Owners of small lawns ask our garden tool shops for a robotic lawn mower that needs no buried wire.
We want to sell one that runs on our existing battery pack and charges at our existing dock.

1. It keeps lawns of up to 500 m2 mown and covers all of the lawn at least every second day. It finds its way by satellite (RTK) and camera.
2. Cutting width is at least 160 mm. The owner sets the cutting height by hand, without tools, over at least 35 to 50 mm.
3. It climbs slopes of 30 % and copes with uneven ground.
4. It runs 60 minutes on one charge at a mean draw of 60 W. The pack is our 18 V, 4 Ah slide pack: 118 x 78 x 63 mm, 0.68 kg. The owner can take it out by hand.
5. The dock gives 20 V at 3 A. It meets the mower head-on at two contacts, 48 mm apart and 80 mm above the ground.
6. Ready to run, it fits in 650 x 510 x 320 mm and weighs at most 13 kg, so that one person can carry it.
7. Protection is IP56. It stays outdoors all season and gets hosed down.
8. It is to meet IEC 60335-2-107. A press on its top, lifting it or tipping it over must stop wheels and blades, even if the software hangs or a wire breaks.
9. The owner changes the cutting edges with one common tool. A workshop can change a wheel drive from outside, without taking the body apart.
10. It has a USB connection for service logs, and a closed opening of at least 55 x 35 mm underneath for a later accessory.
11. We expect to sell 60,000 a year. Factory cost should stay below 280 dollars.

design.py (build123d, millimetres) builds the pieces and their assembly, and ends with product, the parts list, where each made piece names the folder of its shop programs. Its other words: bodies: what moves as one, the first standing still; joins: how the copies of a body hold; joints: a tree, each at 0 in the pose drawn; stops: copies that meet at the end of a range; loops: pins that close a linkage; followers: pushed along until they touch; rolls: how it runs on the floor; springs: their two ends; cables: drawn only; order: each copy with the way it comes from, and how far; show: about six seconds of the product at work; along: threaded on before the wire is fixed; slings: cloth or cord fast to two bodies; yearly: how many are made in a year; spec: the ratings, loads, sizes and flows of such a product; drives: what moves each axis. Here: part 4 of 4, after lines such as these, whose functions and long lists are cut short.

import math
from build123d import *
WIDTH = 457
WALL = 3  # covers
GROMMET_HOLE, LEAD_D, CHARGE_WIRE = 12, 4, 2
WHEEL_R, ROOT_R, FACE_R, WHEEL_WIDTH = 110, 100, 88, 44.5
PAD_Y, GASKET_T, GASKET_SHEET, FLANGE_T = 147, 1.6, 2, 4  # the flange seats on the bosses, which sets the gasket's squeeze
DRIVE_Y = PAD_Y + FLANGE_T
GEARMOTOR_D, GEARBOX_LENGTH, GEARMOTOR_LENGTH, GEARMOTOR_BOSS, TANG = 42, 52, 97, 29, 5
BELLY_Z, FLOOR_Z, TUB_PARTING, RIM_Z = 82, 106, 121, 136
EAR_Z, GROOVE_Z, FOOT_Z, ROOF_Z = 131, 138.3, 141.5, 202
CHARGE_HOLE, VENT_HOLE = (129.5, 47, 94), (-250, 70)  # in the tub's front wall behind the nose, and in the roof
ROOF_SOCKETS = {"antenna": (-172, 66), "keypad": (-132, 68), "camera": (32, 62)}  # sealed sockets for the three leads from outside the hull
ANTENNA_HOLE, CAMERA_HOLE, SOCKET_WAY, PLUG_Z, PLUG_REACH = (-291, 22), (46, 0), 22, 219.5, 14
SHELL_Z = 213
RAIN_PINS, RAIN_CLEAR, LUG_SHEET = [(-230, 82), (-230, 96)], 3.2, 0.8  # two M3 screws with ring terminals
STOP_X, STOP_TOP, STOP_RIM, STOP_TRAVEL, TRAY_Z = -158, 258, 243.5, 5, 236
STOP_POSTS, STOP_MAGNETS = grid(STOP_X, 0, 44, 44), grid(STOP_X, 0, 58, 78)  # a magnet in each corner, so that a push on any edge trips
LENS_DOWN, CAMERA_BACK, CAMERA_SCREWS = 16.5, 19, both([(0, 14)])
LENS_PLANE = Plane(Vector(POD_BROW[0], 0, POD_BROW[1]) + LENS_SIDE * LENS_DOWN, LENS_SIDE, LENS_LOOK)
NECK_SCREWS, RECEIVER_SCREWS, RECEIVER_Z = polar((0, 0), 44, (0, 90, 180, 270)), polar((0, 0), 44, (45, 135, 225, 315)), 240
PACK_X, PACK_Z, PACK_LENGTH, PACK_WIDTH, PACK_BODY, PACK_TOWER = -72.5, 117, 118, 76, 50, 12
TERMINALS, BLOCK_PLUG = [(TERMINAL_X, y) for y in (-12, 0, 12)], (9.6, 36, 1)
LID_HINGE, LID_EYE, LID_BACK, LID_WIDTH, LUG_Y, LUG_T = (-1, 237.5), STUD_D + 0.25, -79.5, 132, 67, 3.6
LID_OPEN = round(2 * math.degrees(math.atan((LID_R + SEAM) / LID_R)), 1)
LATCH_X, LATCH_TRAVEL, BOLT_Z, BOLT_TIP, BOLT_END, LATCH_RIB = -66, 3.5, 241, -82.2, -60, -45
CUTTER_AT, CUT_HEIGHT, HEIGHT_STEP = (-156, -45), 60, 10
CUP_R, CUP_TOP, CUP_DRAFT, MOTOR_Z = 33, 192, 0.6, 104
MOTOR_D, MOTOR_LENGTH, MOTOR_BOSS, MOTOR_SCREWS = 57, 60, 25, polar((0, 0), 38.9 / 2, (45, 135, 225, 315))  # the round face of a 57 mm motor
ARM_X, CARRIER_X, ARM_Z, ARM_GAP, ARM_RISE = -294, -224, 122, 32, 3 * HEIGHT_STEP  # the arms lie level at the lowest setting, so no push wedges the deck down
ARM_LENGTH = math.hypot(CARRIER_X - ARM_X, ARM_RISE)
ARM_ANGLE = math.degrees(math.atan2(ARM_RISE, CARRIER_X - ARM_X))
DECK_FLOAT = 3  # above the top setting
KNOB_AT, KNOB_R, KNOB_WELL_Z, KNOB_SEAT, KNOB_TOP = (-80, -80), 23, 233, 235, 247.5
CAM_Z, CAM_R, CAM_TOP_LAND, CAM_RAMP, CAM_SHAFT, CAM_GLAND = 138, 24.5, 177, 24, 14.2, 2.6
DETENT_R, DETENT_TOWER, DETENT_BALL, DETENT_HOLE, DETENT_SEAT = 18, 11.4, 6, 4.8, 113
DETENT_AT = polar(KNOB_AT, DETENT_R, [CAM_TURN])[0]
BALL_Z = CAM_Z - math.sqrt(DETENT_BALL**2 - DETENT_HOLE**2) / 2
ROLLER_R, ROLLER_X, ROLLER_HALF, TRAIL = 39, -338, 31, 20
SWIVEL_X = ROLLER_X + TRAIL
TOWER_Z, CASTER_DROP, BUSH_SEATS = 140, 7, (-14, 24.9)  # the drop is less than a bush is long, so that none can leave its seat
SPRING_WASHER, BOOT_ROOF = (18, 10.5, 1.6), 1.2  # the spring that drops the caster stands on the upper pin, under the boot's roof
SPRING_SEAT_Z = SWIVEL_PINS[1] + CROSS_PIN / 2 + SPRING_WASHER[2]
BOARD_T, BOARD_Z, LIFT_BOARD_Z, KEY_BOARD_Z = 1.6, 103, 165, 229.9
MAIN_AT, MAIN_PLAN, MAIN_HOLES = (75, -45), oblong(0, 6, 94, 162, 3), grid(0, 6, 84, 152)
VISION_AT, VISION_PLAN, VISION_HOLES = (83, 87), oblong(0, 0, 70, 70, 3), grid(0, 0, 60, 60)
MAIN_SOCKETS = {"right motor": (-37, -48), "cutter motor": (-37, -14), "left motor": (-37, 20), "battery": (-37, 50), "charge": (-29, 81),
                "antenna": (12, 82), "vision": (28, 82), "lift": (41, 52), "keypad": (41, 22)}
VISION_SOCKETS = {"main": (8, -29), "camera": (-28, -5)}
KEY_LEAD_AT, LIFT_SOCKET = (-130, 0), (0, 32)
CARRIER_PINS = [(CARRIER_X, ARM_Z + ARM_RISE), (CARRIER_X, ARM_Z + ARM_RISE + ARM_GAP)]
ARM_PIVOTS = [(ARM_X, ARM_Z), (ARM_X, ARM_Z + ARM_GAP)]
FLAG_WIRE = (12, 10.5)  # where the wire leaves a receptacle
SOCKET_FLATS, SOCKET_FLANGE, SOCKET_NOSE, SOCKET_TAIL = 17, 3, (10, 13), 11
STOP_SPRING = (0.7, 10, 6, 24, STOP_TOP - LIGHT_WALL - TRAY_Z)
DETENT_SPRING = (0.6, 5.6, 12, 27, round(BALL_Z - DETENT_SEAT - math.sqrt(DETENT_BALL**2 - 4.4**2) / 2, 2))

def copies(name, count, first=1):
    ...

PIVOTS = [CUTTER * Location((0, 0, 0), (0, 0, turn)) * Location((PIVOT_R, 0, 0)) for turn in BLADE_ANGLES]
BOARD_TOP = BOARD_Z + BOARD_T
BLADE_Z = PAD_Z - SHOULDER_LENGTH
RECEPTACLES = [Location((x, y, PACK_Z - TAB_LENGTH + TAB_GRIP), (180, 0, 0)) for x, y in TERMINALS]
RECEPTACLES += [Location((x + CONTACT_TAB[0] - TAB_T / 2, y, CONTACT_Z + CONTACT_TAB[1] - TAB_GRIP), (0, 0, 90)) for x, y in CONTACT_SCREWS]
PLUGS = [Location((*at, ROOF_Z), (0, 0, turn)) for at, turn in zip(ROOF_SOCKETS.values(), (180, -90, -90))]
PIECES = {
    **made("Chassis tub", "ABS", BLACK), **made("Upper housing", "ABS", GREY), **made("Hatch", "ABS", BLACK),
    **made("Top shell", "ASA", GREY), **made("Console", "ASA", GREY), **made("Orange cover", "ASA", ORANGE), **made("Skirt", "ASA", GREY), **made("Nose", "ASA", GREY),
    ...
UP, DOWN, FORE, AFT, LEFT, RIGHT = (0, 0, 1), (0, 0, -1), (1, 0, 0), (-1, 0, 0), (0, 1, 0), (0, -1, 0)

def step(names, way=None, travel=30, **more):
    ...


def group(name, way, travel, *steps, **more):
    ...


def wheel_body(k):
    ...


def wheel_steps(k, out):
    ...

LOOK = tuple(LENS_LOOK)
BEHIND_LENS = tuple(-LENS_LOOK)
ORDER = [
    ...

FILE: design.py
    *group("housing", UP, 140, step("Upper housing-1"), step("Housing seal-1", DOWN), step("Vent-1", UP), step(copies("Roof socket", 3), UP), step(copies("Socket nut", 3), DOWN),
           *group("terminals", UP, 150, step(copies("Battery terminal", 3)), step("Terminal block-1", UP)),  # moulded over the terminals, not pushed on
           step(copies("Receptacle", 3), DOWN)),
    step(copies("Housing screw", 14), UP, 120), step("Cam O-ring-1", UP, 40), step("Battery-1", UP, 130),
    *group("lid", None, 0, step("Battery lid-1"), step("Latch button-1", UP), step("Latch bolt-1", DOWN), step("Latch screw-1", DOWN), step("Latch spring-1", DOWN),
           step("Lid liner-1", DOWN), step(["Lid gasket-1", "Lid pad-1"], DOWN), path=[[3, 0, 0], [0, 0, 30]]),  # lowered, then slid back into the keeper
    step("Lid pin-1", RIGHT, 14), step("Lid pin-2", LEFT, 14), step("Skirt-1", UP, 200), step(copies("Skirt screw", 6), DOWN, 100),
    *group("top shell", UP, 150, step("Top shell-1"), step(copies("Rain pin", 2), UP), step(copies("Ring terminal", 2), DOWN), step(copies("Rain nut", 2), DOWN),
           *group("antenna", UP, 30, step("Antenna base-1"), step("Grommet-1", UP, 40), step("RTK receiver-1", UP), step(copies("Receiver screw", 4), UP),
                  step(["Antenna O-ring-1", *copies("Screw O-ring", 4)], UP), step("Antenna cap-1", UP), step(copies("Cap screw", 4), DOWN, 45)),
           step(copies("Antenna screw", 4), DOWN, 120)),
    step(copies("Shell screw", 6), UP, 70),
    step(copies("Lead plug", 3), UP),  # those of keypad and camera while the console lies beside the shell, on its slack leads
    *group("console", UP, 70, step("Console-1"), step(copies("Stop spring", 4), UP),
           *group("stop key", UP, 30, step("Stop key-1"), step(copies("Magnet", 4), DOWN)), step(copies("Stop washer", 4), DOWN), step(copies("Stop screw", 4), DOWN, 40),
           step("Keypad-1", DOWN, 40), step("Key board-1", DOWN), step(copies("Key board screw", 5), DOWN, 40), step("USB cover-1", UP),
           *group("pod", UP, 30, step("Camera pod-1"),
                  *group("camera", LOOK, 40, step("Camera bezel-1"), step("Camera window-1", LOOK), step("Lens O-ring-1", BEHIND_LENS), step("Camera-1", BEHIND_LENS),
                         step(copies("Camera screw", 2), BEHIND_LENS))),
           step(copies("Pod screw", 4), DOWN, 40)),
    step(copies("Console screw", 4), UP, 80), step("Orange cover-1", path=[[0, 0, 15.7], [27, 0, 0], [0, 0, 130]]), step(copies("Cover screw", 2), DOWN, 180),
    step("Height knob-1", UP), step("Knob screw-1", UP),
    step("Cutter hub-1", DOWN, 60), step("Hub screw-1", DOWN, 50),
    *group("disc", DOWN, 50, step(copies("Disc insert", 3)), step("Blade disc-1", DOWN),  # moulded over the inserts, not pushed on
           step(copies("Blade", 3), DOWN), step(copies("Blade screw", 3), DOWN)),
    step(copies("Disc screw", 3), DOWN, 50), *wheel_steps(1, RIGHT), *wheel_steps(2, LEFT),
]


def lead(d, finish, *points):
    """A cable through points (place, direction), on the frame unless a body is named first."""
    return {"d": d, "finish": finish, "through": [list(p) if isinstance(p[0], str) else ["frame", *p] for p in points]}


def socket(name, board=MAIN_SOCKETS, at=MAIN_AT, by=(0, 0)):
    return ((at[0] + board[name][0] + by[0], at[1] + board[name][1] + by[1], BOARD_TOP + 1), DOWN)


def over(name, z, way, board=MAIN_SOCKETS, at=MAIN_AT, back=16):
    """A point at height z from which a cable that runs that way bends down into its socket."""
    (x, y, _), _ = socket(name, board, at)
    return ((x - back * way[0], y - back * way[1], z), way)


def wire_end(k):
    return tuple((RECEPTACLES[k] * Location((FLAG_WIRE[0], 0, FLAG_WIRE[1]))).position)


def plug_end(k, way):
    return (tuple((PLUGS[k] * Location((PLUG_REACH, 0, PLUG_Z - ROOF_Z))).position), way)


def under_roof(name):
    return ((*ROOF_SOCKETS[name], ROOF_Z - SOCKET_TAIL), DOWN)


def into_tub(side):
    """A charging wire's way through the twin grommet to its socket."""
    x, y, z = CHARGE_HOLE
    return [((x + 2.5, y + side, z), AFT), ((x - 8, y + side, z), AFT), ((x - 26, y + side, z + 12), (-0.6, 0, 0.8)), ((66, y - 4 + side, 130), (-0.95, -0.3, 0)), socket("charge", by=(-side, 0))]


# Supply and wiring
#   VBAT  18 V, 10 A peak: pack, three blade terminals (plus, thermistor, minus), 1.5 mm2 wires, main board J1, 10 A fuse, power switch Q1 and clamp diode
#   The on/off key closes Q1, and the controller holds it closed; to switch off, or on a flat pack, it lets go and nothing draws current
#   VCHG  20 V, 3 A: dock, two nose contacts, 1 mm2 wires, J2, a step-up charger to 20.9 V and its switch; the dock and its supply are left out
#   5 V, 2 A: step-down converter, fed by pack or dock, so a flat mower wakes on its dock; feeds the vision, key and lift boards, the RTK receiver and the motors' Hall sensors
#   3.3 V, 0.3 A: regulator on the main board; feeds the controller, the stop gates and the inertial sensor
#   Right and left gearmotor, 2 A peak: drivers U4 and U5 (8 A), eight-core leads (phases and Hall sensors) on J3 and J5
#   Cutter motor, 4.5 A peak: transistor bridge Q11 to Q23 (5.3 A) with gate driver U17, over a shunt; a comparator chops it at 4.5 A; eight-core lead on J4
#   Stop key: four Hall switches in two channels on the key board, J6. Lift: two Hall switches on the lift board, J7. Tilt: two ball switches on the main board
#   Each channel is low while all is well. Any one channel, or a broken wire, latches ENABLE low past the controller: that shorts the windings of all three motors
#   The ball switches open at 25 degrees, beyond the 17 that the mower climbs; a smaller lift of the nose is the controller's to find, by the inertial sensor and the wheels' current
#   Brakes: none but the windings
#   Keys, lamps and USB: key board, J6. It lies outside the sealed hull, and is varnished
#   RTK receiver and rain pins: J8. Vision board: J9. Camera: vision board J2
#   The leads of antenna, keypad and camera plug into sealed sockets in the hull's roof; the keyed plugs on the boards aren't drawn
SHEATH, RED = "black rubber", "red rubber"
MOTOR_END = PAD_Y - GEARMOTOR_LENGTH
CAMERA_PLUG = tuple(LENS_PLANE.from_local_coords((0, 0, -CAMERA_BACK - BOARD_T - 4)))
CABLES = [
    # With these loops a gearmotor draws out through the tub's side and is unplugged there
    lead(4.5, SHEATH, ((8, -MOTOR_END, WHEEL_R + 6), LEFT), ((10, -28, 138), UP), ((14, -52, 162), (0.3, -1, 0)), socket("right motor")),
    lead(4.5, SHEATH, ((8, MOTOR_END, WHEEL_R + 6), RIGHT), ((4, 28, 138), UP), ((2, 50, 160), LEFT), ((0, 68, 158), LEFT), ((22, 90, 153), FORE), ((44, 68, 148), RIGHT),
         ((47, 5, 138), RIGHT), socket("left motor")),
    lead(4.5, SHEATH, ("deck", (CUTTER_AT[0], CUTTER_AT[1] + 6, MOTOR_Z + MOTOR_LENGTH), UP), ("deck", (CUTTER_AT[0], CUTTER_AT[1] + 34, 185), LEFT),
         ((-150, 45, 168), (0.4, 0.9, -0.2)), ((-100, 80, 160), FORE), ((0, 76, 168), FORE), ((54, 30, 168), RIGHT), over("cutter motor", 140, (0, -0.7, -0.7), back=14), socket("cutter motor")),
    # The battery wires and the roof sockets' leads are long enough to be plugged in while the housing is held 140 mm above the tub
    *(lead(2.4, finish, (wire_end(k), FORE), ((12, y, 116), UP), ((12, y, 172), UP), ((25, 5 + y / 2, 187), FORE), ((38, 5 + y / 3, 172), DOWN), socket("battery", by=(0, y / 3)))
      for k, ((_, y), finish) in enumerate(zip(TERMINALS, (RED, "white rubber", SHEATH)))),
    lead(LEAD_D, "grey rubber", under_roof("antenna"), ((-160, 80, 174), (0.65, 0.75, 0)), ((-100, 104, 178), FORE), ((60, 112, 176), FORE), ((104, 76, 160), RIGHT), socket("antenna")),
    lead(LEAD_D, "grey rubber", under_roof("keypad"), ((-114, 66, 174), FORE), ((-70, 60, 176), FORE), ((0, 52, 180), FORE), ((64, 10, 178), RIGHT),
         ((88, -66, 160), FORE), ((116, -44, 140), LEFT), socket("keypad")),
    lead(LEAD_D, SHEATH, under_roof("camera"), ((52, 66, 176), FORE), ((84, 62, 150), (0.7, 0, -0.7)), ((112, 94, 144), LEFT), ((84, 124, 144), AFT), ((55, 104, 142), RIGHT),
         socket("camera", VISION_SOCKETS, VISION_AT)),
    lead(3.5, "grey rubber", ((SWIVEL_X, LIFT_SOCKET[1], LIFT_BOARD_Z + BOARD_T + 1), UP), ((-304, 45, 183), (0.75, 0.65, 0)), ((-200, 112, 150), FORE), ((20, 112, 132), FORE),
         ((108, 50, 132), (0.25, -1, 0)), socket("lift")),
    lead(3.5, "grey rubber", (socket("vision")[0], UP), ((98, 48, 124), (-0.5, 0.85, 0)), socket("main", VISION_SOCKETS, VISION_AT)),
    # The charging wires run inside the nose, and through the tub's front wall behind it
    lead(CHARGE_WIRE, RED, (wire_end(3), LEFT), *into_tub(CHARGE_WIRE)),
    lead(CHARGE_WIRE, SHEATH, (wire_end(4), LEFT), ((140, 6, 91), (-0.1, 1, 0.15)), ((140, 32, 94), LEFT), *into_tub(-CHARGE_WIRE)),
    # Outside the hull; the leads of keypad and camera lie in loops under the console, so that it can lie beside the shell while they are plugged in
    lead(LEAD_D, "grey rubber", ((*ANTENNA_HOLE, RECEIVER_Z - 5), DOWN), ((*ANTENNA_HOLE, 221), DOWN), ((-280, 34, 206), (0.7, 0.7, 0)), ((-250, 55, 206), (0.95, 0.3, 0)),
         ((-214, 66, 206), FORE), plug_end(0, FORE)),
    *(lead(1.4, finish, ((x + 11, y, SHELL_Z - WALL - 1.35), FORE), ((-208, 78 + k, 205), (0.4, -0.9, 0)), ((-200 + k, 70 + k, 211), (0.5, -0.3, 0.8)), plug_end(0, FORE))
      for (x, y), finish, k in zip(RAIN_PINS, (RED, SHEATH), (0, 2))),
    lead(LEAD_D, "grey rubber", ((*KEY_LEAD_AT, KEY_BOARD_Z), DOWN), ((-130, -14, 216), RIGHT), ((-152, -42, 216), AFT), ((-178, -42, 216), AFT), ((-200, -8, 216), LEFT),
         ((-178, 26, 216), FORE), ((-150, 30, 217), (0.95, 0.3, 0)), plug_end(1, LEFT)),
    lead(LEAD_D, SHEATH, (CAMERA_PLUG, BEHIND_LENS), ((70, 0, 259), (-0.9, 0, -0.4)), ((*CAMERA_HOLE, 231), DOWN), ((42, -15, 216), RIGHT), ((42, -60, 216), RIGHT), ((29.5, -72.5, 216), AFT),
         ((17, -60, 216), LEFT), ((17, 6, 216), LEFT), plug_end(2, LEFT)),
]


def arm_angle(lift):
    """The arms' angle with the deck that far above its top setting."""
    return round(math.degrees(math.asin((ARM_RISE + lift) / ARM_LENGTH)) - ARM_ANGLE, 2)


# The deck lies on the cam by its weight and floats up from it; each quarter turn of the knob lets it down 10 mm.
ARM_RANGE = [arm_angle(-3 * HEIGHT_STEP), arm_angle(DECK_FLOAT)]
SWING = (0, -1, 0)  # an arm rises as it turns this way


def joint(name, kind, on, moves, at, axis, **more):
    return {"name": name, "type": kind, "on": on, "moves": moves, "at": at, "axis": axis, **more}


def on_deck(pin):
    return (pin[0], CUTTER_AT[1], pin[1])


product = {
    "name": "Robot lawn mower, 500 m2, camera and RTK",
    "yearly": 60000,
    "pieces": PIECES,
    "bodies": {
        "frame": ["Chassis tub-1"],
        "right wheel": wheel_body(1), "left wheel": wheel_body(2),
        "lower arm": ["Deck arm-1"], "upper arm": ["Deck arm-2"],
        "deck": ["Motor carrier-1", "Blade motor-1", "Motor O-ring-1", "Blade guard-1", "Upper tie-1", *copies("Motor screw", 4), *copies("Guard screw", 4),
                 *copies("Arm pin", 2, 3), *copies("Pin clip", 2, 3)],
        "disc": ["Blade motor shaft-1", "Cutter hub-1", "Hub screw-1", "Blade disc-1", *copies("Disc screw", 3), *copies("Disc insert", 3), *copies("Blade screw", 3)],
        **{f"blade {k}": [f"Blade-{k}"] for k in (1, 2, 3)},
        "knob": ["Height cam-1", "Height knob-1", "Knob screw-1"], "detent": ["Detent ball-1"],
        "caster": ["Caster stem-1", "Magnet-5", "Spring seat-1", *copies("Caster pin", 4), *copies("Caster washer", 3)],
        "roller": ["Roller hub-1", "Roller cap-1", *copies("Roller screw", 3), *copies("Caster bush", 2, 3)],
        "stop key": ["Stop key-1", *copies("Magnet", 4), *copies("Stop washer", 4), *copies("Stop screw", 4)],
        "lid": ["Battery lid-1", "Lid liner-1", "Lid gasket-1", "Lid pad-1", "Latch spring-1"], "latch": ["Latch button-1", "Latch bolt-1", "Latch screw-1"], "battery": ["Battery-1"],
    },
    "joins": [
        *([f"Tread-{k}", f"Wheel-{k}", "overmould"] for k in (1, 2)), *([f"Wheel cap-{k}", f"Wheel washer-{k}", "snap"] for k in (1, 2)),
        *([f"Axle seal-{k}", f"Axle housing-{k}", "press"] for k in (1, 2)),
        *([f"Bearing outer ring-{k}", f"Axle housing-{(k + 1) // 2}", "press"] for k in range(1, 5)), *([f"Bearing inner ring-{k}", f"Axle-{(k + 1) // 2}", "press"] for k in range(1, 5)),
        *([f"Caster bush-{k}", "Chassis tub-1" if k < 3 else "Roller hub-1", "press"] for k in range(1, 5)), *([pin, "Caster stem-1", "press"] for pin in copies("Caster pin", 4)),
        *([pin, "Upper housing-1", "press"] for pin in copies("Lid pin", 2)), ["Housing seal-1", "Upper housing-1", "press"], ["Drain grommet-1", "Chassis tub-1", "press"],
        *([pin, "Arm bracket-1" if k < 2 else "Motor carrier-1", "press"] for k, pin in enumerate(copies("Arm pin", 4))),
        *([receptacle, tab, "press"] for receptacle, tab in zip(copies("Receptacle", 5), copies("Battery terminal", 3) + copies("Charge contact", 2))),
        *([f"Lead plug-{k}", f"Roof socket-{k}", "press"] for k in (1, 2, 3)),
        *(["Terminal block-1", blade, "overmould"] for blade in copies("Battery terminal", 3)), ["Terminal block-1", "Upper housing-1", "glue"],
        *(["Blade disc-1", insert, "overmould"] for insert in copies("Disc insert", 3)),
        *([magnet, "Stop key-1", "glue"] for magnet in copies("Magnet", 4)), ["Magnet-5", "Caster stem-1", "glue"],  # every magnet with its south pole down
        ["Caster boot-1", "Chassis tub-1", "press"], ["Lid liner-1", "Battery lid-1", "weld"], ["Lid pad-1", "Lid liner-1", "glue"], ["Lid gasket-1", "Lid liner-1", "glue"],
        ["Camera window-1", "Camera bezel-1", "glue"], ["Camera bezel-1", "Camera pod-1", "glue"],
        ["Vision processor-1", "Vision board-1", "solder"], ["Heat sink-1", "Vision processor-1", "glue"], ["USB cover-1", "Console-1", "press"],
        ["Orange cover-1", "Console-1", "snap"],
        # Each steel band squeezes a cuff of the bellows, on the tub's collar and on the carrier; the upper one closes on the carrier's step, which sets its squeeze
        ["Lower tie-1", "Bellows-1", "clamp"], ["Upper tie-1", "Bellows-1", "clamp"], ["Bellows-1", "Chassis tub-1", "clamp"], ["Bellows-1", "Motor carrier-1", "clamp"],
        ["Upper tie-1", "Motor carrier-1", "tie"],
    ],
    "joints": [
        joint("right drive", "hinge", "frame", "right wheel", (0, -DRIVE_Y, WHEEL_R), LEFT),
        joint("left drive", "hinge", "frame", "left wheel", (0, DRIVE_Y, WHEEL_R), LEFT),
        joint("height knob", "hinge", "frame", "knob", (*KNOB_AT, CAM_Z), UP, range=[0, 270], holds_by=["Detent ball-1", "Height cam-1"]),
        joint("detent", "slide", "frame", "detent", (*DETENT_AT, BALL_Z), UP, range=[-1.4, 0]),
        joint("deck lift", "hinge", "frame", "lower arm", on_deck(ARM_PIVOTS[0]), SWING, range=ARM_RANGE, after={"height knob": 270}, holds_by="load"),
        joint("upper arm", "hinge", "frame", "upper arm", on_deck(ARM_PIVOTS[1]), SWING),
        joint("deck level", "hinge", "lower arm", "deck", on_deck(CARRIER_PINS[0]), SWING),
        joint("blade disc", "hinge", "deck", "disc", (*CUTTER_AT, MOTOR_Z), UP),
        *(joint(f"blade pivot {k + 1}", "hinge", "disc", f"blade {k + 1}", (pivot.position.X, pivot.position.Y, BLADE_Z), UP) for k, pivot in enumerate(PIVOTS)),
        joint("caster", "turn-slide", "frame", "caster", (SWIVEL_X, 0, FLOOR_Z), UP, range={"slide": [-CASTER_DROP, 0]}, lifted=True),
        joint("caster roll", "hinge", "caster", "roller", (ROLLER_X, 0, ROLLER_R), LEFT),
        joint("stop", "slide", "frame", "stop key", (STOP_X, 0, STOP_TOP), DOWN, range=[0, STOP_TRAVEL]),
        joint("lid", "hinge", "frame", "lid", (LID_HINGE[0], 0, LID_HINGE[1]), LEFT, range=[0, LID_OPEN], after={"latch": LATCH_TRAVEL}, holds_by="hand"),
        joint("latch", "slide", "lid", "latch", (LATCH_X, 0, BOLT_Z), FORE, range=[0, LATCH_TRAVEL]),
        joint("battery", "slide", "frame", "battery", (PACK_X + PACK_BODY, 0, PACK_Z), UP, range=[0, 130], comes_out=True, holds_by="hand", after={"latch": LATCH_TRAVEL, "lid": LID_OPEN}),
    ],
    "loops": [{"between": ["upper arm", "deck"], "at": on_deck(CARRIER_PINS[1]), "axis": SWING}],
    "followers": [{"joint": "detent", "between": ["Detent ball-1", "Height cam-1"], "toward": 1}],
    "stops": [{"joint": "height knob", "at": end, "between": ["Height cam-1", "Chassis tub-1"]} for end in (0, 270)]
    + [{"joint": "deck lift", "at": end, "between": ["Motor carrier-1", stop]} for end, stop in zip(ARM_RANGE, ("Height cam-1", "Upper housing-1"))],
    "slings": [["Bellows-1", "frame", "deck"]],
    "springs": [
        *({"copy": f"Stop spring-{k + 1}", "from": ["frame", (*post, TRAY_Z)], "to": ["stop key", (*post, TRAY_Z + STOP_SPRING[4])]} for k, post in enumerate(STOP_POSTS)),
        {"copy": "Detent spring-1", "from": ["frame", (*DETENT_AT, DETENT_SEAT)], "to": ["detent", (*DETENT_AT, DETENT_SEAT + DETENT_SPRING[4])]},
        {"copy": "Latch spring-1", "from": ["latch", (BOLT_END, 0, BOLT_Z)], "to": ["lid", (LATCH_RIB, 0, BOLT_Z)]},
        {"copy": "Caster spring-1", "from": ["caster", (SWIVEL_X, 0, SPRING_SEAT_Z)], "to": ["frame", (SWIVEL_X, 0, LIFT_BOARD_Z - BOOT_ROOF)]},
    ],
    "drives": [
        *({"joint": f"{side} drive", "by": [f"Gearmotor-{k}", f"Gearmotor shaft-{k}"], "rated": 3, "peak": 5, "speed": 180} for k, side in ((1, "right"), (2, "left"))),
        {"joint": "blade disc", "by": ["Blade motor-1", "Blade motor shaft-1"], "rated": 0.2, "peak": 0.25, "speed": 16800},
    ],
    "rolls": {"along": FORE, "wheels": [["right drive", "Tread-1"], ["left drive", "Tread-2"], ["caster roll", "Roller hub-1", "Roller cap-1"]]},
    "cables": CABLES,
    "order": ORDER,
    "show": [
        *(move for k in (1, 2) for move in ({"move": {"height knob": 90 * k - 70}, "seconds": 0.15, "steady": True},
                                            {"move": {"height knob": 90 * k, "deck lift": arm_angle(-k * HEIGHT_STEP)}, "seconds": 0.5, "steady": True})),
        {"move": {"roll": 700, "blade disc": -2880}, "seconds": 2.4, "steady": True},
        {"move": {"roll": 600, "blade disc": -3600, "caster.turn": 180}, "seconds": 0.6, "steady": True},
        {"move": {"roll": 250, "blade disc": -5040}, "seconds": 1.2, "steady": True},
        {"move": {"stop": STOP_TRAVEL}, "seconds": 0.3},
        {"move": {"stop": 0}, "seconds": 0.3},
    ],
    "spec": {"size": [576, WIDTH, 283], "grams": 11400, "volts": 18, "watts": 60, "ip": 56, "run_hours": 1},
}
